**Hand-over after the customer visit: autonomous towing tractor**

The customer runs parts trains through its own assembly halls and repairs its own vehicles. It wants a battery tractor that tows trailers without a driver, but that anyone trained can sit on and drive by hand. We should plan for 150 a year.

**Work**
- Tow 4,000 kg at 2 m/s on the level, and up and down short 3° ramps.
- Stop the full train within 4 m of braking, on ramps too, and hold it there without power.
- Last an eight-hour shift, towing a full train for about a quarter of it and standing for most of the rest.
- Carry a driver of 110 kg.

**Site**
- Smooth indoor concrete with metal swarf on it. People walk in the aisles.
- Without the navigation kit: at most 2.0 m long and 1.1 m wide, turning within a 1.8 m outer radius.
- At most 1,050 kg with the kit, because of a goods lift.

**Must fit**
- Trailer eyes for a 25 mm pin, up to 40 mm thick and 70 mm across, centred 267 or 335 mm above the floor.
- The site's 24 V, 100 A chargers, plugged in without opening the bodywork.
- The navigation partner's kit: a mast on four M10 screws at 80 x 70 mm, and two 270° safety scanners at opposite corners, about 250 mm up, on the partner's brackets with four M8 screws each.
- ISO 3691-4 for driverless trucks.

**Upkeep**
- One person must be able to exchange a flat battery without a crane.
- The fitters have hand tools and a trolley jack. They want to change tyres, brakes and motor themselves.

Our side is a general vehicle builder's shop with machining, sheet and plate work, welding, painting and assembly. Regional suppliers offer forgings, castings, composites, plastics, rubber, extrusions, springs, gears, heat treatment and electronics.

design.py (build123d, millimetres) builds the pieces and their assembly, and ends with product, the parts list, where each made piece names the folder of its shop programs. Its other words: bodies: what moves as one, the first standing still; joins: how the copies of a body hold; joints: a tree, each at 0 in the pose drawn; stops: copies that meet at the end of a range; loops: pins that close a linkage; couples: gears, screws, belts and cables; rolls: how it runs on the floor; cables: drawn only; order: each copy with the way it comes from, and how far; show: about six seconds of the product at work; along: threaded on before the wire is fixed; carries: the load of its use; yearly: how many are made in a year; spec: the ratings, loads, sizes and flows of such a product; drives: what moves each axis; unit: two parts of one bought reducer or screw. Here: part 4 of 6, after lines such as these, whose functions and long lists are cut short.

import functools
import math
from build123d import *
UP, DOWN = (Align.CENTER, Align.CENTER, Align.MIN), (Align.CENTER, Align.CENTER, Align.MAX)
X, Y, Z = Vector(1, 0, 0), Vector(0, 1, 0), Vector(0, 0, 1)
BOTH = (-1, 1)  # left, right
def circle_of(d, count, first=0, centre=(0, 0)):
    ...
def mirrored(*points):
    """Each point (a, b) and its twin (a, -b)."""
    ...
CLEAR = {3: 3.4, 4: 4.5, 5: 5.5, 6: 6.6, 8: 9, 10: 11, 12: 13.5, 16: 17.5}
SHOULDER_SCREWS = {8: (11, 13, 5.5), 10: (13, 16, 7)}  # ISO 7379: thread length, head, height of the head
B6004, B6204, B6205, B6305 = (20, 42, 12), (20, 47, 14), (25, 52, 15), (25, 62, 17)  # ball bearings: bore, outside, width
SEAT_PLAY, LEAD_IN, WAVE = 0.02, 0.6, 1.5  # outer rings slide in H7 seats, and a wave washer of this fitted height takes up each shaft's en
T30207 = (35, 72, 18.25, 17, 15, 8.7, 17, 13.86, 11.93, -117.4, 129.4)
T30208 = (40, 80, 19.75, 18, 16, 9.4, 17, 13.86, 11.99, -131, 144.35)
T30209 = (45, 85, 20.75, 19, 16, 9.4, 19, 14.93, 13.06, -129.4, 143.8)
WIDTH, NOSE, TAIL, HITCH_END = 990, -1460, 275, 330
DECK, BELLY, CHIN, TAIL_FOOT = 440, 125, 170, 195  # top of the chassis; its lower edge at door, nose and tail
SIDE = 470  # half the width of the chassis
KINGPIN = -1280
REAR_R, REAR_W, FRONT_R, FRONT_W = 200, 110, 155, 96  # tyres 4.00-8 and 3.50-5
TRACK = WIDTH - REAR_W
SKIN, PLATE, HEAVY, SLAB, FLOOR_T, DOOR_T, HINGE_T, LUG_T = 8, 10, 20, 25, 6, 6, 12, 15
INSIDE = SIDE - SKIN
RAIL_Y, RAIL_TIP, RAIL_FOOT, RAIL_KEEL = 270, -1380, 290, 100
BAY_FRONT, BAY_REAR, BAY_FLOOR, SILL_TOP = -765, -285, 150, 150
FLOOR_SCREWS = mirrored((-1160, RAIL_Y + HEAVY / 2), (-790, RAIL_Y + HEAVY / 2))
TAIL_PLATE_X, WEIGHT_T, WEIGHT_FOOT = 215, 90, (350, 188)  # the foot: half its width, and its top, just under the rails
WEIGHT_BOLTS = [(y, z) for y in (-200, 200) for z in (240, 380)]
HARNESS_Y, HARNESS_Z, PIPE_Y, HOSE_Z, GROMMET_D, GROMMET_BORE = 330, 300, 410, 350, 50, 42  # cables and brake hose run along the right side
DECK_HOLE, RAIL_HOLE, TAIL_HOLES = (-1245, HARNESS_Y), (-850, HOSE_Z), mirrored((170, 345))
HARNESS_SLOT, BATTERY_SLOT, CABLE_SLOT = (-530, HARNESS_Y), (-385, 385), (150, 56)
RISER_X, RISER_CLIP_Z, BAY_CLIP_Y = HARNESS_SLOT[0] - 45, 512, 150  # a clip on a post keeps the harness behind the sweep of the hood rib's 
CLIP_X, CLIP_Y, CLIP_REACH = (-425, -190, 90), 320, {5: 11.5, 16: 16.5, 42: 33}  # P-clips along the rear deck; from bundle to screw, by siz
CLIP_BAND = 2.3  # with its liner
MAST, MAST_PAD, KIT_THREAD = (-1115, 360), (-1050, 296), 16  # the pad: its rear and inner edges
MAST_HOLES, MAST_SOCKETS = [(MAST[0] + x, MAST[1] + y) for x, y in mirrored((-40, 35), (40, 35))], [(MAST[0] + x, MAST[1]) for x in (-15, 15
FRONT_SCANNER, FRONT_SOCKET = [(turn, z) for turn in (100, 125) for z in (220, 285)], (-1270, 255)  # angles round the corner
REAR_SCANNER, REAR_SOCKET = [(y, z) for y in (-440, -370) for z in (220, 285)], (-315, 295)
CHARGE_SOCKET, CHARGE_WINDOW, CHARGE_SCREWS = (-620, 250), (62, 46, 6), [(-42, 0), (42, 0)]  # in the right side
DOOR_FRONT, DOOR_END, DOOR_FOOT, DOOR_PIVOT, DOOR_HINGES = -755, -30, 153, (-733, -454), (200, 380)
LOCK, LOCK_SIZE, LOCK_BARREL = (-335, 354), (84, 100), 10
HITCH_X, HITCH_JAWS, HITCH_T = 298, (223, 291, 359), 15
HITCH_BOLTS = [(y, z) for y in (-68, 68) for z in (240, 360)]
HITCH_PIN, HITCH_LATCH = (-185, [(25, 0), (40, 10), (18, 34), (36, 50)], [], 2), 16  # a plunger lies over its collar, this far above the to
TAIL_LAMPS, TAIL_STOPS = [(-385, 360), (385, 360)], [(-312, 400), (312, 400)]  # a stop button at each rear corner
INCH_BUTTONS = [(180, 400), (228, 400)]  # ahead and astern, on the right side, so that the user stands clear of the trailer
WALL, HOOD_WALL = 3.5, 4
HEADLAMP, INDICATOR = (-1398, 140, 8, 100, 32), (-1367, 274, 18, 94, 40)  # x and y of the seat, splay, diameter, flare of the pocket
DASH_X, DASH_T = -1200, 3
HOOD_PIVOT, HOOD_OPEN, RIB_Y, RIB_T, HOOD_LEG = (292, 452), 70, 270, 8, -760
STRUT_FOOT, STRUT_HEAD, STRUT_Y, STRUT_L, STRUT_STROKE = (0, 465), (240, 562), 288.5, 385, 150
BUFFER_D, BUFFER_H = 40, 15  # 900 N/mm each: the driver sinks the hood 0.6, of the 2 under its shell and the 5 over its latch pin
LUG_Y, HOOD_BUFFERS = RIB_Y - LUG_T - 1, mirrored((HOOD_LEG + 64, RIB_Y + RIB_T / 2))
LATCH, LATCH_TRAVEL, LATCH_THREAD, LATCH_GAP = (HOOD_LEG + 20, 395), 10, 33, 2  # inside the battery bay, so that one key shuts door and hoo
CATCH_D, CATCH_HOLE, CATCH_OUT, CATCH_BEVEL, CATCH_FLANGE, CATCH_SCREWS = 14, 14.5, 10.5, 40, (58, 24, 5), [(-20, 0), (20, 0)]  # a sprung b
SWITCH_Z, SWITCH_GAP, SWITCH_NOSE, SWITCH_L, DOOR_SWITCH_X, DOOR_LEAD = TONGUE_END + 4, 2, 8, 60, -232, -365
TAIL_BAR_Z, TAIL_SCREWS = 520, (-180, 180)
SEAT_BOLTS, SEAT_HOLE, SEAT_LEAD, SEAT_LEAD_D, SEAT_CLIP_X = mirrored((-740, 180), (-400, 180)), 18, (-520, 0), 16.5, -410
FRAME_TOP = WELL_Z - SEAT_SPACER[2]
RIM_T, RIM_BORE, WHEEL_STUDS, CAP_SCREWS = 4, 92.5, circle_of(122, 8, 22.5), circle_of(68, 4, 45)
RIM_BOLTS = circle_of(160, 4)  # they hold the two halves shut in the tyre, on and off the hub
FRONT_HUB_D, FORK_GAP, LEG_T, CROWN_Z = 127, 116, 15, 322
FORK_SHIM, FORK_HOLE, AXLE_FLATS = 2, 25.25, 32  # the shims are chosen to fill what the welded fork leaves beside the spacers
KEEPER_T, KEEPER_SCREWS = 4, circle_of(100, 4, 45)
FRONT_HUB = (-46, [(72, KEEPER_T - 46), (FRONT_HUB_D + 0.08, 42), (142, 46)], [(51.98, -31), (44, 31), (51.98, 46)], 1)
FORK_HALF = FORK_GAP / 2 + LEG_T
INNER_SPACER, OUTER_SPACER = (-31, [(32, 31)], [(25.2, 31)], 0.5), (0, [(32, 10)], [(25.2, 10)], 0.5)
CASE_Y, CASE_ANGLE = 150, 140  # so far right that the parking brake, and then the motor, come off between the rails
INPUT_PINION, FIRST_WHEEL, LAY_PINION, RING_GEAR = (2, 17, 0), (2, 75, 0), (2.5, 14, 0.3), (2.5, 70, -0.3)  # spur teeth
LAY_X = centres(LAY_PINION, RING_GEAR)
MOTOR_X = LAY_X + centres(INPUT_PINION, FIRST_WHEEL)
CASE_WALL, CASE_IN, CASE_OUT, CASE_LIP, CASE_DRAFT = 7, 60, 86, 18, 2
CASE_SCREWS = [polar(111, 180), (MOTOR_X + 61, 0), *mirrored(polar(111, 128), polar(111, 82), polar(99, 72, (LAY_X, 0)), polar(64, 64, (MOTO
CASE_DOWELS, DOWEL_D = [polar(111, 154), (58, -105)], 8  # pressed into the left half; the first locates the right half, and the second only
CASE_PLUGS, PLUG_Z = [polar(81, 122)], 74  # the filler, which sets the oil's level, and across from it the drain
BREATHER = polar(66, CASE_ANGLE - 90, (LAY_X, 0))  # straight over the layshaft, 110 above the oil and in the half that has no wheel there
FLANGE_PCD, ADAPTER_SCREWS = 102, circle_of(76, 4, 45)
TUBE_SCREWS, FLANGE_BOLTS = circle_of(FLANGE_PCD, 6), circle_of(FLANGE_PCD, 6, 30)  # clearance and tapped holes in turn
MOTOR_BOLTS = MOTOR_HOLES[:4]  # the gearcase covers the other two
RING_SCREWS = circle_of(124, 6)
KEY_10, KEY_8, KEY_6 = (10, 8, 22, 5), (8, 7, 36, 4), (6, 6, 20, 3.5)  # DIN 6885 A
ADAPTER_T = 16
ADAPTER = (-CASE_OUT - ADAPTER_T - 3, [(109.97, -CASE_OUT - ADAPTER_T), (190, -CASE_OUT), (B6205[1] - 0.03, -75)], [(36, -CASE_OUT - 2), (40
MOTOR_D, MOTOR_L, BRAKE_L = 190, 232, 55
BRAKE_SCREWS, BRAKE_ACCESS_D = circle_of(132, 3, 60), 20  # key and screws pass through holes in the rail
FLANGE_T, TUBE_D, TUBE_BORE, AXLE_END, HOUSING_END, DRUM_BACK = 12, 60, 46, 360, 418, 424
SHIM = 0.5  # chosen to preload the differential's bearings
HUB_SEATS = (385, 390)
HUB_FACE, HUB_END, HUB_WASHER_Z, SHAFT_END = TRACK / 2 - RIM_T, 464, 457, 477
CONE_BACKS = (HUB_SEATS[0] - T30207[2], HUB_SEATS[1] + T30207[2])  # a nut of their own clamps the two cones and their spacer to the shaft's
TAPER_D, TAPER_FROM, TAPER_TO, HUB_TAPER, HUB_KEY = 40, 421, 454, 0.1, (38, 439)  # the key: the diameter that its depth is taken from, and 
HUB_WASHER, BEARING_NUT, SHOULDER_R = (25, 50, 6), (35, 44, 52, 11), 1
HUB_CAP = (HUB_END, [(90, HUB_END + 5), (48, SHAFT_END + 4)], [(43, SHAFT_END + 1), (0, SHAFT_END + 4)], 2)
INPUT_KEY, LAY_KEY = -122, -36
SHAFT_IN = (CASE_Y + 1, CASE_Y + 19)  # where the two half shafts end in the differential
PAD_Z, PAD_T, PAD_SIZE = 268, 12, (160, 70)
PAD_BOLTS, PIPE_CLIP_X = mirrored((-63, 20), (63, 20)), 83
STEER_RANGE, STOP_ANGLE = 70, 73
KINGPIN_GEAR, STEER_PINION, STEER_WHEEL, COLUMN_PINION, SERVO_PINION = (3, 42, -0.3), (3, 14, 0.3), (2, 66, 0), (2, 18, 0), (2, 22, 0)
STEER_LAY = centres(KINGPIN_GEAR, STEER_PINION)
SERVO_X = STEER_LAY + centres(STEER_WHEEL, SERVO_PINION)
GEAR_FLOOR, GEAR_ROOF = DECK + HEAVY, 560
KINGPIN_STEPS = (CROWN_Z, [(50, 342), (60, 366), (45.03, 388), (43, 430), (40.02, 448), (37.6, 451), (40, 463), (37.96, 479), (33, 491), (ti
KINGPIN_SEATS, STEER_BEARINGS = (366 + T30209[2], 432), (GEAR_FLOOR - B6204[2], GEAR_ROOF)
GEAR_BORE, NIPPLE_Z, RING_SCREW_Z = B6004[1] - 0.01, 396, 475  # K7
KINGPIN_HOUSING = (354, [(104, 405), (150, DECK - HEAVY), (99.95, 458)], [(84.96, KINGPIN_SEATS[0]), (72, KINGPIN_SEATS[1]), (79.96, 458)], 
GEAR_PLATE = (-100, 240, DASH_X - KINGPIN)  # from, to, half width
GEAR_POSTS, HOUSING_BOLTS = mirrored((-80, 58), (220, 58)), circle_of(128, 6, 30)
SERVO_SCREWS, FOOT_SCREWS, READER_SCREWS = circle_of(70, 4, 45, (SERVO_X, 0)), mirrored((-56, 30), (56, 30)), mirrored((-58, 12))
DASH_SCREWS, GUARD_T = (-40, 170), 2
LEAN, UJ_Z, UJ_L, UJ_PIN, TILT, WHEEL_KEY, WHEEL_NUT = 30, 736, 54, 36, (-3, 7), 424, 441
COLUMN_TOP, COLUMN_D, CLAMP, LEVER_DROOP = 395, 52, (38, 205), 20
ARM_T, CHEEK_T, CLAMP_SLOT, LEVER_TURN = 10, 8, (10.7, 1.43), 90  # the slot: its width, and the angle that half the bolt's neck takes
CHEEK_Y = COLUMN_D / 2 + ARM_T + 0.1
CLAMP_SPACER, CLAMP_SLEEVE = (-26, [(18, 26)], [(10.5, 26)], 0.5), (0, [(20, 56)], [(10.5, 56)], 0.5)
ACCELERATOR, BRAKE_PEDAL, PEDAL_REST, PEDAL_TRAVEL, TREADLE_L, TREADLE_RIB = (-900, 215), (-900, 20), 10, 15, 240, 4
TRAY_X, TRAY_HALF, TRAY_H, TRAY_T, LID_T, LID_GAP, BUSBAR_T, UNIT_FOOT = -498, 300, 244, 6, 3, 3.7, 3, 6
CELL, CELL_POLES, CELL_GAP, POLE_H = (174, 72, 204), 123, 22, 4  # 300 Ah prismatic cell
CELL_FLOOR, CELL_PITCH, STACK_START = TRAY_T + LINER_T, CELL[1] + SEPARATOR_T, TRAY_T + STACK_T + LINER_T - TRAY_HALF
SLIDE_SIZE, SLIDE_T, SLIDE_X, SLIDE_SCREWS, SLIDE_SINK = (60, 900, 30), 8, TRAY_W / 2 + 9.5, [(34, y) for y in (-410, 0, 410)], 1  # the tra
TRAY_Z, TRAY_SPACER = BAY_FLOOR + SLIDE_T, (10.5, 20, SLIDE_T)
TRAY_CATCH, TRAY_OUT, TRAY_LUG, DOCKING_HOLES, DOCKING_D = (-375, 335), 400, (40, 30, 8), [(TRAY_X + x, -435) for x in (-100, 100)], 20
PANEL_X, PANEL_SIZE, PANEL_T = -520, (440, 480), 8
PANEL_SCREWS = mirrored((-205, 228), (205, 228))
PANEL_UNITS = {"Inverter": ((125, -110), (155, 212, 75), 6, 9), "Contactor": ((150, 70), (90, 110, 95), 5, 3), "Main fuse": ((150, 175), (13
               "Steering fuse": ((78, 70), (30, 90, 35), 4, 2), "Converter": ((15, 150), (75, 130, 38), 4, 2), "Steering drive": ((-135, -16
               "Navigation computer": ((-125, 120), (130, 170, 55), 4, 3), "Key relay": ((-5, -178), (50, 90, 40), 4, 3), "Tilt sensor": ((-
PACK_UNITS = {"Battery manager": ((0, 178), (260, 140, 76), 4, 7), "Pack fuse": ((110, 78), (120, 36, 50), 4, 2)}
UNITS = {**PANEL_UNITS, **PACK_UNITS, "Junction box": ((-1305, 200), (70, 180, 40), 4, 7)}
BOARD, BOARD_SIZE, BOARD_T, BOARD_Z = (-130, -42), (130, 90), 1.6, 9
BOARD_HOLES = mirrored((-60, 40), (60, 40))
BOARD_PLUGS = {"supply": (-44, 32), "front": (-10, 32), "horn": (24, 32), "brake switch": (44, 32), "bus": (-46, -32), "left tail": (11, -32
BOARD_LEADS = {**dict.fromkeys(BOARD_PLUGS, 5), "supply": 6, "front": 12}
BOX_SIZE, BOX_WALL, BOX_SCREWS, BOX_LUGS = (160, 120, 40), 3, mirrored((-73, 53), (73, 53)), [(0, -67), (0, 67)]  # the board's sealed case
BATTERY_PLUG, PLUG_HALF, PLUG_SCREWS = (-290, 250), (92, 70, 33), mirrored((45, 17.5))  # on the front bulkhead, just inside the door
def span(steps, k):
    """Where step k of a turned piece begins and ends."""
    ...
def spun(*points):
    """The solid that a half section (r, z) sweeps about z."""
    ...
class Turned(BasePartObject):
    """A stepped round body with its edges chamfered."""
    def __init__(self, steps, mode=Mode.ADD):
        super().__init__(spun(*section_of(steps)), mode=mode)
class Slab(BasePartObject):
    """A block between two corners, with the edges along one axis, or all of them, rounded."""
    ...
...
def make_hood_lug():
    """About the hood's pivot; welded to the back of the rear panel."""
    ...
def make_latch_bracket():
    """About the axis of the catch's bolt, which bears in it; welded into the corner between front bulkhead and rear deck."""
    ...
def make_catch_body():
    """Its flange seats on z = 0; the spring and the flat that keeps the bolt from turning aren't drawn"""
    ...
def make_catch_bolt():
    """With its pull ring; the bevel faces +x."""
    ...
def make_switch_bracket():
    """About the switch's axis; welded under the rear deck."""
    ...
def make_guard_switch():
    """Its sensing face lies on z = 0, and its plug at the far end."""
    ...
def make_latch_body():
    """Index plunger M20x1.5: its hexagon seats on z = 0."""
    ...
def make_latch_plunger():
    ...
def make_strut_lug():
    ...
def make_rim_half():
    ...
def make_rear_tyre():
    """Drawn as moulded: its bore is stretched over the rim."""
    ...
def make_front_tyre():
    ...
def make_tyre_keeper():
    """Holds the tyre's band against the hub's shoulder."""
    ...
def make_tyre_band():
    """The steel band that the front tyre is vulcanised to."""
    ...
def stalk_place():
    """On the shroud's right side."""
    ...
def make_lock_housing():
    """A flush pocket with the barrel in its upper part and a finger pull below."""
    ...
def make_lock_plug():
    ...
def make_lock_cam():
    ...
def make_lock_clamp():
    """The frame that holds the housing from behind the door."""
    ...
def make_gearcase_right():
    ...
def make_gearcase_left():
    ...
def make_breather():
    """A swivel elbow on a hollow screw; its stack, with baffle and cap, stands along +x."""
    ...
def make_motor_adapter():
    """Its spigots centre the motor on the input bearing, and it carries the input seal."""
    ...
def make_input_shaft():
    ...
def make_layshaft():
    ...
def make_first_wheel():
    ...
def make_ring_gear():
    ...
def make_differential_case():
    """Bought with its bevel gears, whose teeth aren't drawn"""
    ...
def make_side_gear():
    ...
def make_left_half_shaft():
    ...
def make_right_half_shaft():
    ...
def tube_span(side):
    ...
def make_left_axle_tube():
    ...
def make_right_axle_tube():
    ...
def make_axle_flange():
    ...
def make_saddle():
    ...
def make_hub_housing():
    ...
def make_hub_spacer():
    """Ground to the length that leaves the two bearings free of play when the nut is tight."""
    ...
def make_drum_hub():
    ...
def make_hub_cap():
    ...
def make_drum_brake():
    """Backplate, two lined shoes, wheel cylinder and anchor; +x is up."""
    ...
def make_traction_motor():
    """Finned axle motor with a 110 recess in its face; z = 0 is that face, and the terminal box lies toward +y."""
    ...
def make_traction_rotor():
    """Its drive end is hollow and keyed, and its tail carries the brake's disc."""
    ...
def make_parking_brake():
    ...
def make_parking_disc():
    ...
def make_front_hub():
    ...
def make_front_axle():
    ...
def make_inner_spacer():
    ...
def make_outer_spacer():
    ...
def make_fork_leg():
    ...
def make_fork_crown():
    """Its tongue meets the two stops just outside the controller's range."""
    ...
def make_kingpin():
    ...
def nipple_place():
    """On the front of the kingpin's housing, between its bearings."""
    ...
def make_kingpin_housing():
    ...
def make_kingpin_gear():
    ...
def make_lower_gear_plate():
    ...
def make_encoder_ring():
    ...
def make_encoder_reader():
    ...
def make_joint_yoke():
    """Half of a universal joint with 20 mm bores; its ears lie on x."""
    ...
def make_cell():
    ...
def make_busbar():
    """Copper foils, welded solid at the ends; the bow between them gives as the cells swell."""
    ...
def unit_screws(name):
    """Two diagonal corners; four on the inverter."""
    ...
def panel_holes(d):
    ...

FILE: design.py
def make_controller_plate():
    with BuildPart() as plate:
        with BuildSketch():
            RectangleRounded(*PANEL_SIZE, 10)
        extrude(amount=PANEL_T)
        for d, points in ((CLEAR[8], PANEL_SCREWS), *[(d, panel_holes(d)) for d in (4, 5, 6)]):
            with Locations(*points):
                Hole(d / 2)
    return plate.part


def unit_terminals(name):
    """Where the studs or sockets stand on a unit's top, in one or three rows along its longer side."""
    _, (length, width, height), d, count = UNITS[name]
    lanes = (0,) if count < 10 else (-26, 0, 26)
    count //= len(lanes)
    row = [(k - (count - 1) / 2) * (max(length, width) - 6 * d - 6) / count for k in range(count)]
    return [(s, lane, height) if length > width else (lane, s, height) for s in row for lane in lanes]


def make_unit(name):
    """A bought controller: a base with screw holes, a case, and a row of studs or sockets."""
    _, (length, width, height), d, _ = UNITS[name]
    inset = (3 * d, 0) if length > width else (0, 3 * d)
    with BuildPart() as unit:
        Slab((-length / 2, -width / 2, 0), (length / 2, width / 2, UNIT_FOOT), 4, Axis.Z)
        Slab((inset[0] - length / 2 + 1, inset[1] - width / 2 + 1, UNIT_FOOT), (length / 2 - inset[0] - 1, width / 2 - inset[1] - 1, height - 12), 5, Axis.Z)
        chamfer(unit.faces().sort_by(Axis.Z)[-1].edges(), 2)
        for x, y, z in unit_terminals(name):
            Rod((x, y, z - 12), (x, y, z), 15)
        with Locations(*unit_screws(name)):
            Hole(CLEAR[d] / 2)
    return unit.part

def make_vehicle_board():
    with BuildPart() as board:
        with BuildSketch():
            Rectangle(*BOARD_SIZE)
        extrude(amount=BOARD_T)
        with Locations(*BOARD_HOLES):
            Hole(1.6)
    return board.part


def make_board_case():
    """With bosses for the board, posts for the lid's screws and two lugs."""
    length, width, height = BOX_SIZE
    with BuildPart() as case:
        Slab((-length / 2, -width / 2, 0), (length / 2, width / 2, height), 6, Axis.Z)
        Slab((-12, BOX_LUGS[0][1] - 7, 0), (12, BOX_LUGS[1][1] + 7, UNIT_FOOT), 6, Axis.Z)
        Slab((BOX_WALL - length / 2, BOX_WALL - width / 2, BOX_WALL), (length / 2 - BOX_WALL, width / 2 - BOX_WALL, height), 3, Axis.Z, mode=Mode.SUBTRACT)
        for points, d, top, screw, deep in ((BOX_SCREWS, 12, height, 4, 12), (BOARD_HOLES, 7, BOARD_Z, 3, 6.5)):
            with Locations(*[(x, y, top) for x, y in points]):
                Cylinder(d / 2, top - 1, align=DOWN)
                Hole(screw / 2, deep)
        with Locations(*BOX_LUGS):
            Hole(CLEAR[4] / 2)
    return case.part


def make_board_lid():
    """With a gland over each of the board's plugs; its gasket isn't drawn"""
    length, width, _ = BOX_SIZE
    with BuildPart() as lid:
        Slab((-length / 2, -width / 2, 0), (length / 2, width / 2, BOX_WALL), 6, Axis.Z)
        for name, at in BOARD_PLUGS.items():
            with Locations(at):
                Turned((1, [(BOARD_LEADS[name] + 11, 8), (BOARD_LEADS[name] + 8, 18)], [], 1))
                Hole(BOARD_LEADS[name] / 2)
        with Locations(*BOX_SCREWS):
            Hole(CLEAR[4] / 2)
    return lid.part


def make_charge_socket():
    """With its sprung flap shut; z = 0 is the face of the side plate."""
    length, width, corner = CHARGE_WINDOW
    with BuildPart() as body:
        Slab((-52, -34, 0), (52, 34, 4), 8, Axis.Z)
        Slab((1 - length / 2, 1 - width / 2, -55), (length / 2 - 1, width / 2 - 1, 0), corner, Axis.Z)
        Slab((-34, -27, 4), (34, 27, 18), 8, Axis.Z)
        chamfer(body.faces().sort_by(Axis.Z)[-1].edges(), 3)
        with Locations(*CHARGE_SCREWS):
            Hole(CLEAR[5] / 2)
    return body.part


def make_kit_socket():
    """With its sealing cap on."""
    with BuildPart() as body:
        add(socket(19, 4, 4))
        Turned((-12, [(KIT_THREAD, 1), (15, 18)], [], 0.8))
    return body.part


def make_battery_plug():
    """One half of the pair: the joint lies on x = 0, and its nose enters the other half, which is turned over."""
    length, width, height = PLUG_HALF
    with BuildPart() as plug:
        Slab((0, -width / 2, 0), (length, width / 2, height), 4, Axis.X)
        Slab((-24, 6 - width / 2, 4), (0, width / 2 - 6, height / 2 - 1))
        Slab((0, 6 - width / 2, height / 2 + 1), (24, width / 2 - 6, height - 4), mode=Mode.SUBTRACT)
        with Locations(*PLUG_SCREWS):
            Hole(CLEAR[6] / 2)
    return plug.part


def make_horn():
    """Hangs under the floor by one stud."""
    with BuildPart() as horn:
        add(spun((0, FLOOR_T - 0.5), (0, -48), (20, -48, 4), (22, -40), (46, -38, 3), (46, -24, 4), (22, -16), (20, 0), (3, 0), (3, FLOOR_T - 0.5)))
    return horn.part


def make_display():
    with BuildPart() as display:
        Slab((-55, -32, 0), (55, 32, 8), 6, Axis.Z)
        Slab((-46, -22.5, -45), (46, 22.5, 0), 2, Axis.Z)
        Slab((-40, -19, 7), (40, 19, 8), mode=Mode.SUBTRACT)
        for side in BOTH:
            Slab((side * 45, -6, -DASH_T - 0.2), (side * 46.9, 6, -DASH_T - 6))
    return display.part


def panel_switch(*front):
    """A 22 mm switch with its contact blocks; front is the half section of what stands before the panel."""
    with BuildPart(mode=Mode.PRIVATE) as switch:
        add(spun((0, -22), (11, -22), (11, 0), *front))
        Slab((-7, -7, -46), (7, 7, -22), 1.5)
    return switch.part


def make_key_switch():
    with BuildPart() as switch:
        add(panel_switch((15, 0), (15, 8, 2), (11, 9), (11, 12, 1), (0, 12)))
        Slab((-1.2, -11, 12), (1.2, 11, 36), 5, Axis.X)
    return switch.part


def make_inching_button():
    """The button lies 8 deep in its collar, where only a finger reaches it."""
    with BuildPart() as switch:
        add(panel_switch((17, 0), (17, 18, 1.5), (13, 18, 1.5), (13, 7), (11, 7), (11, 10, 1), (0, 10)))
    return switch.part


# ================================================================ standard parts
HEX = {5: (8, 3.5), 6: (10, 4), 8: (13, 5.3), 10: (16, 6.4), 12: (18, 7.5), 16: (24, 10)}  # across flats, head height


def socket(af, top, deep):
    return Solid.extrude(Face(Wire.make_polygon([(*p, top) for p in circle_of(af / math.cos(math.pi / 6), 6)])), (0, 0, -deep))


@functools.cache
def make_cap_screw(d, length):
    head = {3: 5.5, 4: 7, 5: 8.5, 6: 10, 8: 13, 10: 16, 12: 18}[d]
    with BuildPart() as screw:
        add(spun((0, -length), (d / 2 - 0.5, -length), (d / 2, 0.5 - length), (d / 2, 0), (head / 2, 0), (head / 2, 0.9 * d), (head / 2 - 0.1 * d, d), (0, d)))
        add(socket(0.8 * d, d, 0.55 * d), mode=Mode.SUBTRACT)
    return screw.part


@functools.cache
def make_button_screw(d, length):
    with BuildPart() as screw:
        add(spun((0, -length), (d / 2 - 0.5, -length), (d / 2, 0.5 - length), (d / 2, 0), (0.875 * d, 0), (0.875 * d, 0.15 * d), (0.62 * d, 0.55 * d, 0.6 * d), (0, 0.55 * d)))
        add(socket(0.6 * d, 0.55 * d, 0.35 * d), mode=Mode.SUBTRACT)
    return screw.part


@functools.cache
def make_tapping_screw(d, length):
    with BuildPart() as screw:
        add(spun((0, -length), (0.1 * d, -length), (d / 2, 0.8 * d - length), (d / 2, 0), (0.95 * d, 0), (0.95 * d, 0.48 * d), (0.63 * d, 0.83 * d), (0, 0.83 * d)))
        with Locations(*[Pos(0, 0, 0.83 * d) * Rot(0, 0, turn) for turn in (0, 90)]):
            Box(d, 0.2 * d, 0.45 * d, align=DOWN, mode=Mode.SUBTRACT)
    return screw.part


@functools.cache
def make_countersunk_screw(d, length):
    with BuildPart() as screw:
        add(spun((0, -length), (d / 2, -length), (d / 2, -0.62 * d), (1.12 * d, 0), (0, 0)))
        add(socket(0.65 * d, 0, 0.4 * d), mode=Mode.SUBTRACT)
    return screw.part


@functools.cache
def make_hex_bolt(d, length):
    with BuildPart() as bolt:
        add(socket(HEX[d][0], HEX[d][1], HEX[d][1]))
        Turned((-length, [(d, 0)], [], 0.5))
        Rod((0, 0, -1), (0, 0, 0), d)
    return bolt.part


@functools.cache
def make_flange_bolt(d, length):
    with BuildPart() as bolt:
        add(socket(HEX[d][0], 1.1 * d, 1.1 * d))
        add(spun((0, -length), (d / 2 - 0.5, -length), (d / 2, 0.5 - length), (d / 2, 0), (1.18 * d, 0), (1.18 * d, 0.18 * d), (0.8 * d, 0.34 * d), (0, 0.34 * d)))
    return bolt.part


@functools.cache
def make_nut(d, af, high):
    with BuildPart() as nut:
        add(socket(af, high, high))
        add(spun((d / 2, 0), (af / 2, 0), (0.6 * af, 0.06 * af), (0.6 * af, high - 0.06 * af), (af / 2, high), (d / 2, high)) if high > 0.15 * af else spun((d / 2, 0), (af, 0), (af, high), (d / 2, high)), mode=Mode.INTERSECT)
    return nut.part


@functools.cache
def make_lock_nut(d, af, hexagon, high):
    """A nut with a collar that holds a nylon ring."""
    with BuildPart() as nut:
        add(make_nut(d, af, hexagon))
        add(spun((d / 2, hexagon), (0.47 * af, hexagon), (0.4 * af, high), (d / 2, high)))
    return nut.part


@functools.cache
def make_flange_nut(d, af, high):
    with BuildPart() as nut:
        add(make_nut(d, af, high))
        add(spun((d / 2, 0), (0.72 * af, 0), (0.72 * af, 0.15 * d), (0.48 * af, 0.3 * d), (d / 2, 0.3 * d)))
    return nut.part


@functools.cache
def make_set_screw(d, length):
    with BuildPart() as screw:
        add(make_rod(d, length))
        add(socket(d / 2, 0, d / 2), mode=Mode.SUBTRACT)
    return screw.part


def make_grease_nipple():
    with BuildPart() as nipple:
        add(socket(7, 3, 3))
        add(spun((0, -5.5), (3, -5.5), (3, 4), (2, 6), (3.25, 8.5, 1.5), (2, 10.5), (0, 10.5)))
    return nipple.part


@functools.cache
def make_shoulder_screw(d, shoulder):
    """ISO 7379; z = 0 is the shoulder's end, which seats on the work."""
    length, head, high = SHOULDER_SCREWS[d]
    with BuildPart() as screw:
        Turned((-length, [(d - 2, 0), (d, shoulder), (head, shoulder + high)], [], 0))
        add(socket(d / 2, shoulder + high, 0.4 * d), mode=Mode.SUBTRACT)
    return screw.part


@functools.cache
def make_ring(bore, outside, high):
    """A washer, spacer, circlip or pin, standing on z = 0."""
    with BuildPart() as ring:
        Turned((0, [(outside, high)], [(bore, high)] if bore else [], 0 if bore else 0.6))
    return ring.part


def make_wave_washer(seat):
    """Drawn as the room that its waves fill when fitted."""
    return make_ring(seat - 7, seat - 0.4, WAVE)


@functools.cache
def make_rod(d, length):
    with BuildPart() as rod:
        Turned((-length, [(d, 0)], [], 0.6))
    return rod.part


@functools.cache
def make_key(key):
    with BuildPart() as bar:
        add(key_seat(key, 2 * key[3], 0))
    return bar.part


@functools.cache
def make_ball_inner(bore, outside, wide):
    with BuildPart() as ring:
        Turned((0, [(bore + 0.32 * (outside - bore), wide)], [(bore, wide)], 0.5))
        with Locations((0, 0, wide / 2)):
            Torus((bore + outside) / 4, 0.15 * (outside - bore) + 0.05, mode=Mode.SUBTRACT)
    return ring.part


@functools.cache
def make_ball_outer(bore, outside, wide):
    """With its balls and seals."""
    with BuildPart() as ring:
        Turned((0, [(outside, wide)], [(outside - 0.25 * (outside - bore), 0.8), (bore + 0.32 * (outside - bore) + 0.1, wide - 0.8), (outside - 0.25 * (outside - bore), wide)], 0.5))
        with Locations((0, 0, wide / 2)):
            Torus((bore + outside) / 4, 0.15 * (outside - bore))
    return ring.part


@functools.cache
def make_taper_cup(bore, outside, total, wide, cup_wide, roller, count, angle, lean, apex, reach):
    """Its back lies on z = 0."""
    slope = math.tan(math.radians(angle))
    with BuildPart() as cup:
        add(spun((0.05 - apex * slope, 0), (outside / 2, 0, 1.5), (outside / 2, cup_wide), (0.05 + (cup_wide - apex) * slope, cup_wide)))
    return cup.part


@functools.cache
def make_taper_cone(bore, outside, total, wide, cup_wide, roller, count, angle, lean, apex, reach):
    """With its rollers and cage; its back lies on z = total."""
    taper, long, low, high = math.tan(math.radians(angle - lean)), 0.68 * wide, total - 0.87 * wide, total - 0.19 * wide
    r_low, r_high = [(z - apex) * math.tan(math.radians(2 * lean - angle)) + 0.05 for z in (low, high)]
    cage, flare = (bore + outside) / 4 + 0.2 * roller, 0.41 * wide * math.tan(math.radians(lean))
    with BuildPart() as cone:
        with Locations((0, 0, (low + high) / 2)):
            Cone(cage - flare, cage + flare, 0.82 * wide)
            Cone(cage - flare - 0.12 * roller, cage + flare - 0.12 * roller, 0.82 * wide, mode=Mode.SUBTRACT)
        with Locations(*[Rot(0, 0, 360 * k / count) * Pos(0, 0, apex) * Rot(0, lean, 0) * Pos(0, 0, reach) for k in range(count)]):
            Cone((reach - long / 2) * taper, (reach + long / 2) * taper, long)
        add(spun((bore / 2, total - wide), (r_low + 0.12 * roller, total - wide), (r_low + 0.12 * roller, low), (r_low, low), (r_high, high),
                 (r_high + 0.35 * roller, high), (r_high + 0.35 * roller, total), (bore / 2, total, 1.5)))
    return cone.part


def make_circlip():
    """DIN 471 38 x 1.75, as it sits in its groove."""
    with BuildPart() as ring:
        with BuildSketch():
            with Locations((0, 0.8)):
                Circle(21.4)
            Rectangle(15, 24, align=(Align.CENTER, Align.MAX))
            Circle(23.8, mode=Mode.INTERSECT)
            Circle(18, mode=Mode.SUBTRACT)
            Rectangle(5, 25, align=(Align.CENTER, Align.MAX), mode=Mode.SUBTRACT)
            with Locations((-5, -20.5), (5, -20.5)):
                Circle(1.25, mode=Mode.SUBTRACT)
        extrude(amount=1.75)
    return ring.part


@functools.cache
def make_shaft_seal(bore, outside, wide):
    with BuildPart() as seal:
        add(spun((bore / 2 + 1.5, 0), (outside / 2, 0), (outside / 2, wide), (outside / 2 - 2, wide), (outside / 2 - 2, 1.5), (bore / 2 + 3, 1.5), (bore / 2 + 3, wide - 1), (bore / 2, wide - 1.5), (bore / 2, wide - 2.5)))
    return seal.part


@functools.cache
def make_bearing_nut(d, face, outside, high):
    """Round, with four slots for its spanner."""
    with BuildPart() as nut:
        Turned((0, [(face, 2), (outside, high)], [(d, high)], 0.5))
        with PolarLocations(outside / 2, 4):
            Box(5, 6, 3 * high, mode=Mode.SUBTRACT)
    return nut.part


def make_pilot_bush():
    with BuildPart() as bush:
        Turned((-16, [(16, 0), (22, 2)], [(12, 2)], 0.3))
    return bush.part


@functools.cache
def make_grommet(hole, panel, bore):
    """Without a bore it is closed by a skin."""
    with BuildPart() as grommet:
        Turned((-2, [(hole + (6 if bore else 3), 0), (hole, panel), (hole + 6, panel + 2)], [(bore, panel + 2)] if bore else [(hole - 6, panel), (0, panel + 2)], 0))
    return grommet.part


@functools.cache
def make_slot_grommet():
    length, width = CABLE_SLOT
    with BuildPart() as grommet:
        for grow, z, high, mode in ((6, -2, 2, Mode.ADD), (0, 0, PLATE, Mode.ADD), (6, PLATE, 2, Mode.ADD), (-8, -2, PLATE + 4, Mode.SUBTRACT)):
            with BuildSketch(Plane.XY.offset(z)):
                SlotOverall(length + grow, width + grow)
            extrude(amount=high, mode=mode)
    return grommet.part


@functools.cache
def make_p_clip(d):
    """Band and liner as one: the bundle runs along y, and the screw stands at +x."""
    middle = d / 2 + CLIP_BAND
    with BuildPart() as clip:
        Rod((0, -6, middle), (0, 6, middle), 2 * middle)
        Slab((-1, -6, 0), (CLIP_REACH[d] + 6, 6, 1.6))
        Rod((0, -7, middle), (0, 7, middle), d, mode=Mode.SUBTRACT)
        with Locations((CLIP_REACH[d], 0)):
            Hole(2.65)
    return clip.part


@functools.cache
def make_cable_gland(d, bore):
    with BuildPart() as gland:
        add(socket(d + 4, 6, 6))
        add(spun((bore / 2, -12), (d / 2, -12), (d / 2, 6), (d / 2 + 1, 6), (d / 2 + 1, 20, 5), (bore / 2, 20)))
        Hole(bore / 2)
    return gland.part


def make_hood_buffer():
    """Rubber between two steel discs, so that the rib's edge loads all of it."""
    with BuildPart() as buffer:
        add(spun((0, -PLATE), (4, -PLATE), (4, 0), (BUFFER_D / 2, 0), (BUFFER_D / 2, BUFFER_H, 1), (0, BUFFER_H)))
    return buffer.part


def strut_eye():
    with BuildPart(mode=Mode.PRIVATE) as eye:
        Cylinder(8, 10)
        Slab((0, -6.4, -5), (17, 6.4, 5))
        Rod((17, 0, 0), (20, 0, 0), 14.4)
        Hole(4.05)
    return eye.part


def make_strut_tube():
    """Gas spring 8/18: its eye lies on the origin, and it runs along x."""
    with BuildPart() as tube:
        add(strut_eye())
        Rod((20, 0, 0), (STRUT_STROKE + 62, 0, 0), 18)
        Rod((26, 0, 0), (STRUT_STROKE + 62, 0, 0), 8.2, mode=Mode.SUBTRACT)
    return tube.part


def make_strut_rod():
    """Drawn out of the tube to its full length."""
    with BuildPart() as rod:
        add(Pos(STRUT_L, 0) * Rot(0, 0, 180) * strut_eye())
        Rod((STRUT_STROKE + 28, 0, 0), (STRUT_L - 20, 0, 0), 8)
    return rod.part


# ================================================================ places
OVER = Rot(180, 0, 0)
AXLE = Plane((0, CASE_Y, REAR_R), x_dir=(math.cos(math.radians(CASE_ANGLE)), 0, math.sin(math.radians(CASE_ANGLE))), z_dir=Y).location
HALVES = [AXLE * OVER, AXLE]
ENDS = [Plane((0, 0, REAR_R), x_dir=Z, z_dir=Y * side).location for side in BOTH]
LAY_TURN = meshing(RING_GEAR, 0, LAY_PINION)
LAY = AXLE * Pos(LAY_X, 0) * Rot(0, 0, LAY_TURN)
INPUT = AXLE * Pos(MOTOR_X, 0) * Rot(0, 0, meshing(FIRST_WHEEL, LAY_TURN, INPUT_PINION))
MOTOR = AXLE * Pos(MOTOR_X, 0, -CASE_OUT - ADAPTER_T) * Rot(0, 180, 0)
ROTOR = INPUT * Pos(0, 0, -CASE_OUT - ADAPTER_T) * OVER
PADS = [Pos(0, side * (RAIL_Y + HEAVY / 2), PAD_Z) for side in BOTH]
STEER = Plane((KINGPIN, 0, 0), x_dir=-Y, z_dir=Z).location
STEER_TURN = meshing(COLUMN_PINION, 0, STEER_WHEEL)
STEER_LAY_AT = STEER * Pos(STEER_LAY, 0) * Rot(0, 0, STEER_TURN)
SERVO = STEER * Pos(SERVO_X, 0) * Rot(0, 0, meshing(STEER_WHEEL, STEER_TURN, SERVO_PINION))
PIN = STEER * Rot(0, 0, 180 + meshing(STEER_PINION, STEER_TURN - 180, KINGPIN_GEAR))
FRONT = Plane((KINGPIN, 0, FRONT_R), x_dir=Z, z_dir=Y).location
JOINT = Pos(KINGPIN, 0, UJ_Z)
COLUMN = JOINT * Rot(0, LEAN, 0)
CLAMP_AT = COLUMN * Pos(CLAMP[0], 0, CLAMP[1])
CHEEK_OUT = CHEEK_Y + CHEEK_T
STALK = COLUMN * stalk_place().location
LOCK_AT = Plane((LOCK[0], -SIDE, LOCK[1]), x_dir=X, z_dir=-Y).location
TRAY, PANEL = Pos(TRAY_X, 0, TRAY_Z) * Rot(0, 0, 180), Pos(PANEL_X, 0, DECK + PANEL_T)
SLIDES = [Pos(TRAY_X + side * SLIDE_X, 0, BAY_FLOOR) * Rot(0, 0, 90 + 90 * side) for side in BOTH]
BOX = PANEL * Pos(*BOARD)
CHARGER = Plane((CHARGE_SOCKET[0], SIDE, CHARGE_SOCKET[1]), x_dir=X, z_dir=Y).location
STOPS = [stop_place().location, *[facing((TAIL, y, z), X) for y, z in TAIL_STOPS]]
INCHING = [facing((x, SIDE, z), Y) for x, z in INCH_BUTTONS]
KIT_SOCKETS = [*[Pos(x, y, DECK) for x, y in MAST_SOCKETS], facing((TAIL, *REAR_SOCKET), X), skirt_place(*FRONT_SOCKET, 1)]
PLUG = across(BAY_FRONT) * Pos(*BATTERY_PLUG)
PIPE_CLIPS = [place * Pos(PIPE_CLIP_X, 0) * Rot(0, 180, 0) for place in PADS]
POLE_Z, INNER_POLE, OUTER_POLE = CELL_FLOOR + CELL[2] + POLE_H, (CELL[0] + CELL_GAP - CELL_POLES) / 2, (CELL[0] + CELL_GAP + CELL_POLES) / 2
LID = TRAY * Pos(0, 0, TRAY_H + LID_GAP + LID_T) * Rot(0, 180, 0)
PEDALS = [Pos(x, y, DECK + 18) for x, y in (ACCELERATOR, BRAKE_PEDAL)]
STRUT_RUN = Vector(STRUT_FOOT[0] - STRUT_HEAD[0], 0, STRUT_FOOT[1] - STRUT_HEAD[1])
LAMPS = [[lamp_place(lamp, side).location for side in BOTH] for lamp in (HEADLAMP, INDICATOR)] + [[facing((TAIL, y, z), X) for y, z in TAIL_LAMPS]]
DASH_FACE = Plane((DASH_X + DASH_T, 0, 0), x_dir=Y, z_dir=X).location
GUARD = Plane((KINGPIN - GEAR_PLATE[2] - GUARD_T, -sum(GEAR_PLATE[:2]) / 2, (GEAR_FLOOR + GEAR_ROOF) / 2), x_dir=Y, z_dir=X).location
HITCH_BACK = TAIL_PLATE_X + SLAB
ROOF_TOP = GEAR_ROOF + HEAVY
LEVER = CLAMP_AT * flank(-CHEEK_OUT - CLAMP_SLEEVE[1][0][1]) * Rot(0, 0, LEAN - LEVER_DROOP)
HITCH_PLUNGER = facing((HITCH_X, -HITCH_PIN[1][1][0] / 2 - LATCH_GAP - LATCH_THREAD, HITCH_JAWS[-1] + HEAVY + HITCH_LATCH), -Y)
CATCHES = [Plane((LATCH[0], -RIB_Y - RIB_T - LATCH_GAP - HEAVY, LATCH[1]), x_dir=Z, z_dir=-Y).location, Plane((BAY_REAR + HEAVY, *TRAY_CATCH), x_dir=-Y, z_dir=X).location]
SWITCHES = [Plane((x, y + SWITCH_GAP, SWITCH_Z), x_dir=-X, z_dir=Y).location for x, y in ((LATCH[0], RIB_Y + RIB_T), (DOOR_SWITCH_X, DOOR_T - SIDE))]
STRUT_PINS = [Plane((x, side * (RIB_Y + RIB_T), z), x_dir=X, z_dir=Y * side).location for x, z in (STRUT_FOOT, STRUT_HEAD) for side in BOTH]
BUNDLE_CLIPS = [Plane((RISER_X - GROMMET_BORE / 2 - CLIP_BAND, HARNESS_Y, RISER_CLIP_Z), x_dir=Y, z_dir=X).location, Plane((BAY_FRONT, BAY_CLIP_Y, BATTERY_PLUG[1]), x_dir=Z, z_dir=X).location]
DECK_CLIPS = [Pos(x, side * CLIP_Y, DECK) * Rot(0, 0, 90 * side) for x in CLIP_X for side in BOTH]
HOOD_CLIPS = [Plane((SEAT_CLIP_X, 0, FRAME_TOP - RIB_T), x_dir=Y, z_dir=-Z).location, tail_wall(TAIL_BAR_Z, HOOD_WALL + 15).location * OVER * Rot(0, 0, 90) * Pos(-CLIP_REACH[5], 0)]


def outboard(x, y, z, side):
    """At y from the middle on that side, with z pointing away from the middle."""
    return facing((x, side * y, z), Y * side)


def plate_at(y, thickness, side):
    """A side-view plate that runs from y outward on that side."""
    return flank(y + thickness if side > 0 else -y)


def unit_place(name):
    return (PANEL if name in PANEL_UNITS else TRAY * Pos(0, 0, TRAY_T) if name in PACK_UNITS else Pos(0, 0, DECK)) * Pos(*UNITS[name][0])


if __name__ == "__main__":
    rail, rim, rear_tyre, cell, busbar = make_frame_rail(), make_rim_half(), make_rear_tyre(), make_cell(), make_busbar()
    flange, hub, side_gear, yoke = make_axle_flange(), make_drum_hub(), make_side_gear(), make_joint_yoke()
    assembly = Compound(children=[
        # ---- chassis
        *[plate_at(RAIL_Y, HEAVY, side) * rail for side in BOTH],  # Frame rail
        Pos(0, 0, BAY_FLOOR - SLAB) * make_battery_floor(),  # Battery floor-1
        across(BAY_FRONT - PLATE) * make_front_bulkhead(),  # Front bulkhead-1
        across(BAY_REAR) * make_rear_bulkhead(),  # Rear bulkhead-1
        across(TAIL_PLATE_X) * make_tail_plate(),  # Tail plate-1
        Pos(0, 0, DECK - HEAVY) * make_front_deck(),  # Front deck-1
        Pos(0, 0, DECK - PLATE) * make_rear_deck(),  # Rear deck-1
        Location() * make_front_skirt(),  # Front skirt-1
        flank(SIDE) * make_right_side(),  # Right side-1
        flank(-INSIDE) * make_left_quarter(),  # Left quarter-1
        flank(-INSIDE) * make_sill(),  # Sill-1
        across(TAIL - SKIN) * make_rear_panel(),  # Rear panel-1
        *[place * Pos(0, 0, PAD_T) * make_axle_seat() for place in PADS],  # Axle seat
        *[Pos(KINGPIN, 0) * Rot(0, 0, side * STOP_ANGLE) * plate_at(HEAVY / 2, HEAVY, side) * make_steering_stop() for side in BOTH],  # Steering stop
        *[Pos(*DOOR_PIVOT, z - HINGE_T * (side > 0)) * make_door_hinge() for z, side in zip(DOOR_HINGES, BOTH)],  # Door hinge
        *[plate_at(LUG_Y, LUG_T, side) * Pos(*HOOD_PIVOT) * make_hood_lug() for side in BOTH],  # Hood lug
        *[plate_at(RIB_Y, RIB_T, side) * Pos(*STRUT_FOOT) * make_strut_lug() for side in BOTH],  # Strut lug
        Pos(CATCHES[0].position) * flank(HEAVY) * make_latch_bracket(),  # Latch bracket-1
        *[place * make_catch_body() for place in CATCHES],  # Catch body
        *[place * make_catch_bolt() for place in CATCHES],  # Catch bolt
        *[place * Pos(x, y, CATCH_FLANGE[2]) * make_cap_screw(6, 16) for place in CATCHES for x, y in CATCH_SCREWS],  # Catch screw
        *[place * Pos(0, 0, SWITCH_NOSE) * make_switch_bracket() for place in SWITCHES],  # Switch bracket
        *[place * make_guard_switch() for place in SWITCHES],  # Guard switch
        *[place * Pos(0, 0, SWITCH_NOSE + SKIN) * make_nut(12, 17, 4) for place in SWITCHES],  # Guard switch nut
        across(BUNDLE_CLIPS[0].position.X - SKIN) * make_harness_post(),  # Harness post-1
        across(TAIL_PLATE_X - WEIGHT_T) * make_counterweight(),  # Counterweight-1
        *[facing((TAIL_PLATE_X - WEIGHT_T, y, z), -X) * make_hex_bolt(16, 110) for y, z in WEIGHT_BOLTS],  # Weight bolt
        across(HITCH_BACK) * make_hitch_plate(),  # Hitch plate-1
        *[Pos(HITCH_X, 0, z) * make_hitch_jaw() for z in HITCH_JAWS],  # Hitch jaw
        *[facing((HITCH_BACK + HITCH_T, y, z), X) * make_hex_bolt(16, 35) for y, z in HITCH_BOLTS],  # Hitch bolt
        Pos(HITCH_PLUNGER.position) * flank(HEAVY) * make_hitch_lug(),  # Hitch lug-1
        HITCH_PLUNGER * make_latch_body(),  # Latch body-1
        HITCH_PLUNGER * make_latch_plunger(),  # Latch plunger-1
        Pos(HITCH_X, 0, HITCH_JAWS[-1] + HEAVY) * make_hitch_pin(),  # Hitch pin-1
        Pos(0, 0, DECK - FLOOR_T) * make_floor_plate(),  # Floor plate-1
        *[Pos(x, y, DECK) * make_countersunk_screw(6, 16) for x, y in FLOOR_SCREWS],  # Floor screw
        earth_place() * make_ring(10.5, 20, 2),  # Earth washer-1
        earth_place() * Pos(0, 0, 2) * make_button_screw(10, 20),  # Earth screw-1
        earth_place() * Pos(0, 0, -SKIN - 8.4) * make_nut(10, 16, 8.4),  # Earth nut-1
        *[across(BAY_FRONT - PLATE) * Pos(y, z) * make_grommet(GROMMET_D, PLATE, GROMMET_BORE) for y, z in ((HARNESS_Y, HARNESS_Z), (PIPE_Y, HOSE_Z))],  # Short grommet
        *[Pos(x, y, DECK - PLATE) * make_grommet(GROMMET_D, PLATE, GROMMET_BORE) for x, y in (*TAIL_HOLES, (DOOR_SWITCH_X, DOOR_LEAD))],  # Short grommet
        *[place * make_grommet(GROMMET_D, HEAVY, GROMMET_BORE) for place in (Pos(*DECK_HOLE, DECK - HEAVY), across(BAY_REAR) * Pos(PIPE_Y, HOSE_Z), flank(RAIL_Y + HEAVY) * Pos(*RAIL_HOLE))],  # Long grommet
        *[Pos(x, y, DECK - PLATE) * make_slot_grommet() for x, y in (HARNESS_SLOT, BATTERY_SLOT)],  # Slot grommet
        *[place * make_p_clip(16) for place in DECK_CLIPS],  # Deck clip
        *[place * make_p_clip(5) for place in HOOD_CLIPS],  # Hood clip
        *[place * make_p_clip(5) for place in PIPE_CLIPS],  # Pipe clip
        *[place * make_p_clip(42) for place in BUNDLE_CLIPS],  # Bundle clip
        *[place * Pos(CLIP_REACH[d], 0, 1.6) * make_cap_screw(5, 8) for d, places in ((16, DECK_CLIPS), (5, HOOD_CLIPS + PIPE_CLIPS), (42, BUNDLE_CLIPS)) for place in places],  # Clip screw
        *[place * make_kit_socket() for place in KIT_SOCKETS],  # Kit socket
        CHARGER * make_charge_socket(),  # Charge socket-1
        *[CHARGER * Pos(x, y, 4) * make_button_screw(5, 12) for x, y in CHARGE_SCREWS],  # Socket screw
        # ---- battery door
        flank(DOOR_T - SIDE) * make_door(),  # Door-1
        *[Pos(*DOOR_PIVOT, z - PLATE - 1 if side < 0 else z + 1.6) * make_door_lug() for z, side in zip(DOOR_HINGES, BOTH)],  # Door lug
        Pos(*DOOR_PIVOT, DOOR_HINGES[1]) * make_ring(8.4, 16, 1.6),  # Door washer-1
        *[facing((*DOOR_PIVOT, z), Z * side) * make_shoulder_screw(8, 12) for z, side in zip(DOOR_HINGES, BOTH)],  # Door pin
        LOCK_AT * make_lock_housing(),  # Lock housing-1
        LOCK_AT * make_lock_clamp(),  # Lock clamp-1
        LOCK_AT * Pos(0, LOCK_BARREL) * make_lock_plug(),  # Lock plug-1
        LOCK_AT * Pos(0, LOCK_BARREL) * make_lock_cam(),  # Lock cam-1
        # ---- gearcase
        HALVES[0] * make_gearcase_left(),  # Gearcase left-1
        HALVES[1] * make_gearcase_right(),  # Gearcase right-1
        *[AXLE * Pos(x, y, CASE_LIP) * make_cap_screw(8, 35) for x, y in CASE_SCREWS],  # Case screw

        *[AXLE * Pos(x, y, -12) * make_ring(0, DOWEL_D, 24) for x, y in CASE_DOWELS],  # Case dowel
        *[AXLE * Pos(x, y, PLUG_Z) * make_hex_bolt(12, 12) for x, y in mirrored(*CASE_PLUGS)],  # Oil plug
        AXLE * Pos(*BREATHER, PLUG_Z) * Rot(0, 0, CASE_ANGLE - 90) * make_breather(),  # Breather-1
        AXLE * make_differential_case(),  # Differential case-1
        *[end * Pos(0, 0, side * start) * side_gear for end, side, start in zip(ENDS, BOTH, SHAFT_IN)],  # Side gear
        AXLE * make_ring_gear(),  # Ring gear-1
        *[AXLE * Pos(x, y, 4) * OVER * make_hex_bolt(10, 35) for x, y in RING_SCREWS],  # Ring screw
        *[half * Pos(0, 0, CASE_IN + T30208[2]) * OVER * make_taper_cup(*T30208) for half in HALVES],  # Differential cup
        *[half * Pos(0, 0, CASE_IN + T30208[2]) * OVER * make_taper_cone(*T30208) for half in HALVES],  # Differential cone
        *[half * Pos(0, 0, CASE_IN + T30208[2]) * make_ring(63, 79.9, SHIM) for half in HALVES],  # Differential shim
        LAY * make_layshaft(),  # Layshaft-1
        LAY * make_first_wheel(),  # First wheel-1
        LAY * Pos(14 - KEY_8[3], 0, LAY_KEY) * make_key(KEY_8),  # Layshaft key-1
        INPUT * make_input_shaft(),  # Input shaft-1
        INPUT * Pos(11 - KEY_6[3], 0, INPUT_KEY) * make_key(KEY_6),  # Input key-1
        *[half * Pos(LAY_X, 0, CASE_IN) * make_ball_inner(*B6305) for half in HALVES],  # Layshaft bearing inner
        *[half * Pos(LAY_X, 0, CASE_IN) * make_ball_outer(*B6305) for half in HALVES],  # Layshaft bearing outer
        AXLE * Pos(LAY_X, 0, CASE_IN + B6305[2]) * make_wave_washer(B6305[1]),  # Layshaft wave washer-1
        *[half * Pos(MOTOR_X, 0, CASE_IN) * make_ball_inner(*B6205) for half in HALVES],  # Input bearing inner
        *[half * Pos(MOTOR_X, 0, CASE_IN) * make_ball_outer(*B6205) for half in HALVES],  # Input bearing outer
        AXLE * Pos(MOTOR_X, 0, CASE_IN + B6205[2]) * make_wave_washer(B6205[1]),  # Input wave washer-1
        AXLE * Pos(MOTOR_X, 0) * make_motor_adapter(),  # Motor adapter-1
        AXLE * Pos(MOTOR_X, 0, -CASE_OUT - 2) * make_shaft_seal(25, 40, 7),  # Input seal-1
        *[AXLE * Pos(MOTOR_X + x, y, ADAPTER[0] + 9) * OVER * make_cap_screw(8, 20) for x, y in ADAPTER_SCREWS],  # Adapter screw
        MOTOR * make_traction_motor(),  # Traction motor-1
        ROTOR * make_traction_rotor(),  # Traction rotor-1
        *[AXLE * Pos(MOTOR_X + x, y, -CASE_OUT) * make_cap_screw(10, 30) for x, y in MOTOR_BOLTS],  # Motor bolt
        MOTOR * Pos(0, 0, MOTOR_L) * make_parking_brake(),  # Parking brake-1
        ROTOR * Pos(0, 0, MOTOR_L) * make_parking_disc(),  # Parking disc-1
        *[MOTOR * Pos(x, y, MOTOR_L + BRAKE_L - 7) * make_cap_screw(6, 60) for x, y in BRAKE_SCREWS],  # Parking brake screw
        # ---- axle tubes and hubs
        ENDS[0] * Pos(0, 0, tube_span(-1)[0]) * make_left_axle_tube(),  # Left axle tube-1
        ENDS[1] * Pos(0, 0, tube_span(1)[0]) * make_right_axle_tube(),  # Right axle tube-1
        *[end * Pos(0, 0, side * CASE_Y + CASE_OUT) * flange for end, side in zip(ENDS, BOTH)],  # Axle flange
        *[end * Pos(0, 0, AXLE_END) * OVER * flange for end in ENDS],  # Axle flange
        *[plate_at(RAIL_Y, HEAVY, side) * Pos(0, REAR_R) * make_saddle() for side in BOTH],  # Saddle
        *[place * make_axle_pad() for place in PADS],  # Axle pad
        *[place * Pos(x, y) * OVER * make_cap_screw(12, 30) for place in PADS for x, y in PAD_BOLTS],  # Axle bolt
        *[end * Pos(x, y, side * CASE_Y + CASE_OUT + FLANGE_T) * make_cap_screw(10, 25) for end, side in zip(ENDS, BOTH) for x, y in TUBE_SCREWS],  # Tube screw
        ENDS[0] * make_left_half_shaft(),  # Left half shaft-1
        ENDS[1] * make_right_half_shaft(),  # Right half shaft-1
        *[end * make_hub_housing() for end in ENDS],  # Hub housing
        *[end * seat * make_taper_cup(*T30207) for end in ENDS for seat in (Pos(0, 0, HUB_SEATS[0]) * OVER, Pos(0, 0, HUB_SEATS[1]))],  # Hub cup
        *[end * seat * make_taper_cone(*T30207) for end in ENDS for seat in (Pos(0, 0, HUB_SEATS[0]) * OVER, Pos(0, 0, HUB_SEATS[1]))],  # Hub cone
        *[end * Pos(0, 0, HOUSING_END) * OVER * make_shaft_seal(45, 72, 8) for end in ENDS],  # Hub seal
        *[end * make_hub_spacer() for end in ENDS],  # Hub spacer
        *[end * Pos(0, 0, CONE_BACKS[0]) * OVER * make_bearing_nut(*BEARING_NUT) for end in ENDS],  # Bearing nut
        *[end * make_drum_brake() for end in ENDS],  # Drum brake
        *[end * Pos(x, y, AXLE_END + 23) * make_cap_screw(10, 35) for end in ENDS for x, y in FLANGE_BOLTS],  # Housing screw
        *[end * hub for end in ENDS],  # Drum hub
        *[end * Pos(HUB_KEY[0] / 2 - KEY_10[3], 0, HUB_KEY[1]) * make_key(KEY_10) for end in ENDS],  # Hub key
        *[end * Pos(0, 0, HUB_WASHER_Z) * make_ring(*HUB_WASHER) for end in ENDS],  # Hub washer
        *[end * Pos(0, 0, HUB_WASHER_Z + HUB_WASHER[2]) * make_nut(24, 36, 12) for end in ENDS],  # Hub nut
        *[end * make_hub_cap() for end in ENDS],  # Hub cap
        *[end * Pos(x, y, HUB_CAP[1][0][1]) * make_hex_bolt(8, 16) for end in ENDS for x, y in CAP_SCREWS],  # Cap screw
        *[end * Pos(x, y, DRUM_BACK) * make_ring(0, 12, 37) for end in ENDS for x, y in WHEEL_STUDS],  # Wheel stud
        *[end * Pos(0, 0, TRACK / 2) * way * rim for end in ENDS for way in (OVER, Location())],  # Rim half
        *[end * Pos(0, 0, TRACK / 2) * rear_tyre for end in ENDS],  # Rear tyre
        *[end * Pos(x, y, HUB_FACE) * OVER * make_button_screw(8, 20) for end in ENDS for x, y in RIM_BOLTS],  # Rim bolt
        *[end * Pos(x, y, TRACK / 2 + RIM_T) * make_lock_nut(8, 13, 6.8, 9.2) for end in ENDS for x, y in RIM_BOLTS],  # Rim nut
        *[end * Pos(x, y, TRACK / 2 + RIM_T) * make_flange_nut(12, 18, 12) for end in ENDS for x, y in WHEEL_STUDS],  # Wheel nut
        # ---- fork and front wheel
        Pos(KINGPIN, 0, CROWN_Z) * make_fork_crown(),  # Fork crown-1
        *[plate_at(FORK_GAP / 2, LEG_T, side) * Pos(KINGPIN, FRONT_R) * make_fork_leg() for side in BOTH],  # Fork leg
        PIN * make_kingpin(),  # Kingpin-1
        FRONT * make_front_hub(),  # Front hub-1
        FRONT * make_front_tyre(),  # Front tyre-1
        FRONT * make_tyre_band(),  # Tyre band-1
        FRONT * Pos(0, 0, FRONT_HUB[0]) * make_tyre_keeper(),  # Tyre keeper-1
        *[FRONT * Pos(x, y, FRONT_HUB[0]) * OVER * make_button_screw(6, 16) for x, y in KEEPER_SCREWS],  # Keeper screw
        *[FRONT * way * Pos(0, 0, INNER_SPACER[1][0][1]) * make_ball_inner(*B6205) for way in (OVER, Location())],  # Wheel bearing inner
        *[FRONT * way * Pos(0, 0, INNER_SPACER[1][0][1]) * make_ball_outer(*B6205) for way in (OVER, Location())],  # Wheel bearing outer
        FRONT * make_inner_spacer(),  # Inner spacer-1
        *[FRONT * way * Pos(0, 0, -FRONT_HUB[0]) * make_outer_spacer() for way in (OVER, Location())],  # Outer spacer
        *[FRONT * way * Pos(0, 0, FORK_GAP / 2 - FORK_SHIM) * make_ring(25.1, 35, FORK_SHIM) for way in (OVER, Location())],  # Fork shim
        FRONT * make_front_axle(),  # Front axle-1
        FRONT * Pos(0, 0, FORK_HALF) * make_ring(21, 37, 3),  # Axle washer-1
        FRONT * Pos(0, 0, FORK_HALF + 3) * make_lock_nut(20, 30, 18, 24),  # Axle nut-1
        STEER * make_kingpin_housing(),  # Kingpin housing-1
        STEER * nipple_place() * make_grease_nipple(),  # Grease nipple-1
        STEER * Pos(0, 0, KINGPIN_SEATS[0]) * OVER * make_taper_cup(*T30209),  # Lower cup-1
        STEER * Pos(0, 0, KINGPIN_SEATS[0]) * OVER * make_taper_cone(*T30209),  # Lower cone-1
        STEER * Pos(0, 0, KINGPIN_SEATS[1]) * make_taper_cup(*T30208),  # Upper cup-1
        STEER * Pos(0, 0, KINGPIN_SEATS[1]) * make_taper_cone(*T30208),  # Upper cone-1
        STEER * Pos(0, 0, KINGPIN_HOUSING[0] + 1) * make_shaft_seal(60, 85, 8),  # Kingpin seal-1
        STEER * Pos(0, 0, KINGPIN_SEATS[1] + T30208[2]) * make_bearing_nut(40, 50, 58, 9),  # Kingpin nut-1
        # ---- steering gear
        STEER * Pos(0, 0, GEAR_FLOOR) * make_lower_gear_plate(),  # Lower gear plate-1
        *[STEER * Pos(x, y, GEAR_FLOOR) * make_cap_screw(10, 55) for x, y in HOUSING_BOLTS],  # Kingpin screw
        STEER * make_encoder_ring(),  # Encoder ring-1
        STEER * facing((0, 25, RING_SCREW_Z), Y) * make_set_screw(4, 6),  # Encoder set screw-1
        STEER * make_encoder_reader(),  # Encoder reader-1
        *[STEER * Pos(x, y, GEAR_FLOOR + 14) * make_cap_screw(4, 25) for x, y in READER_SCREWS],  # Reader screw
        PIN * make_kingpin_gear(),  # Kingpin gear-1
        STEER * Pos(0, 0, span(KINGPIN_STEPS, 10)[0]) * make_circlip(),  # Kingpin circlip-1
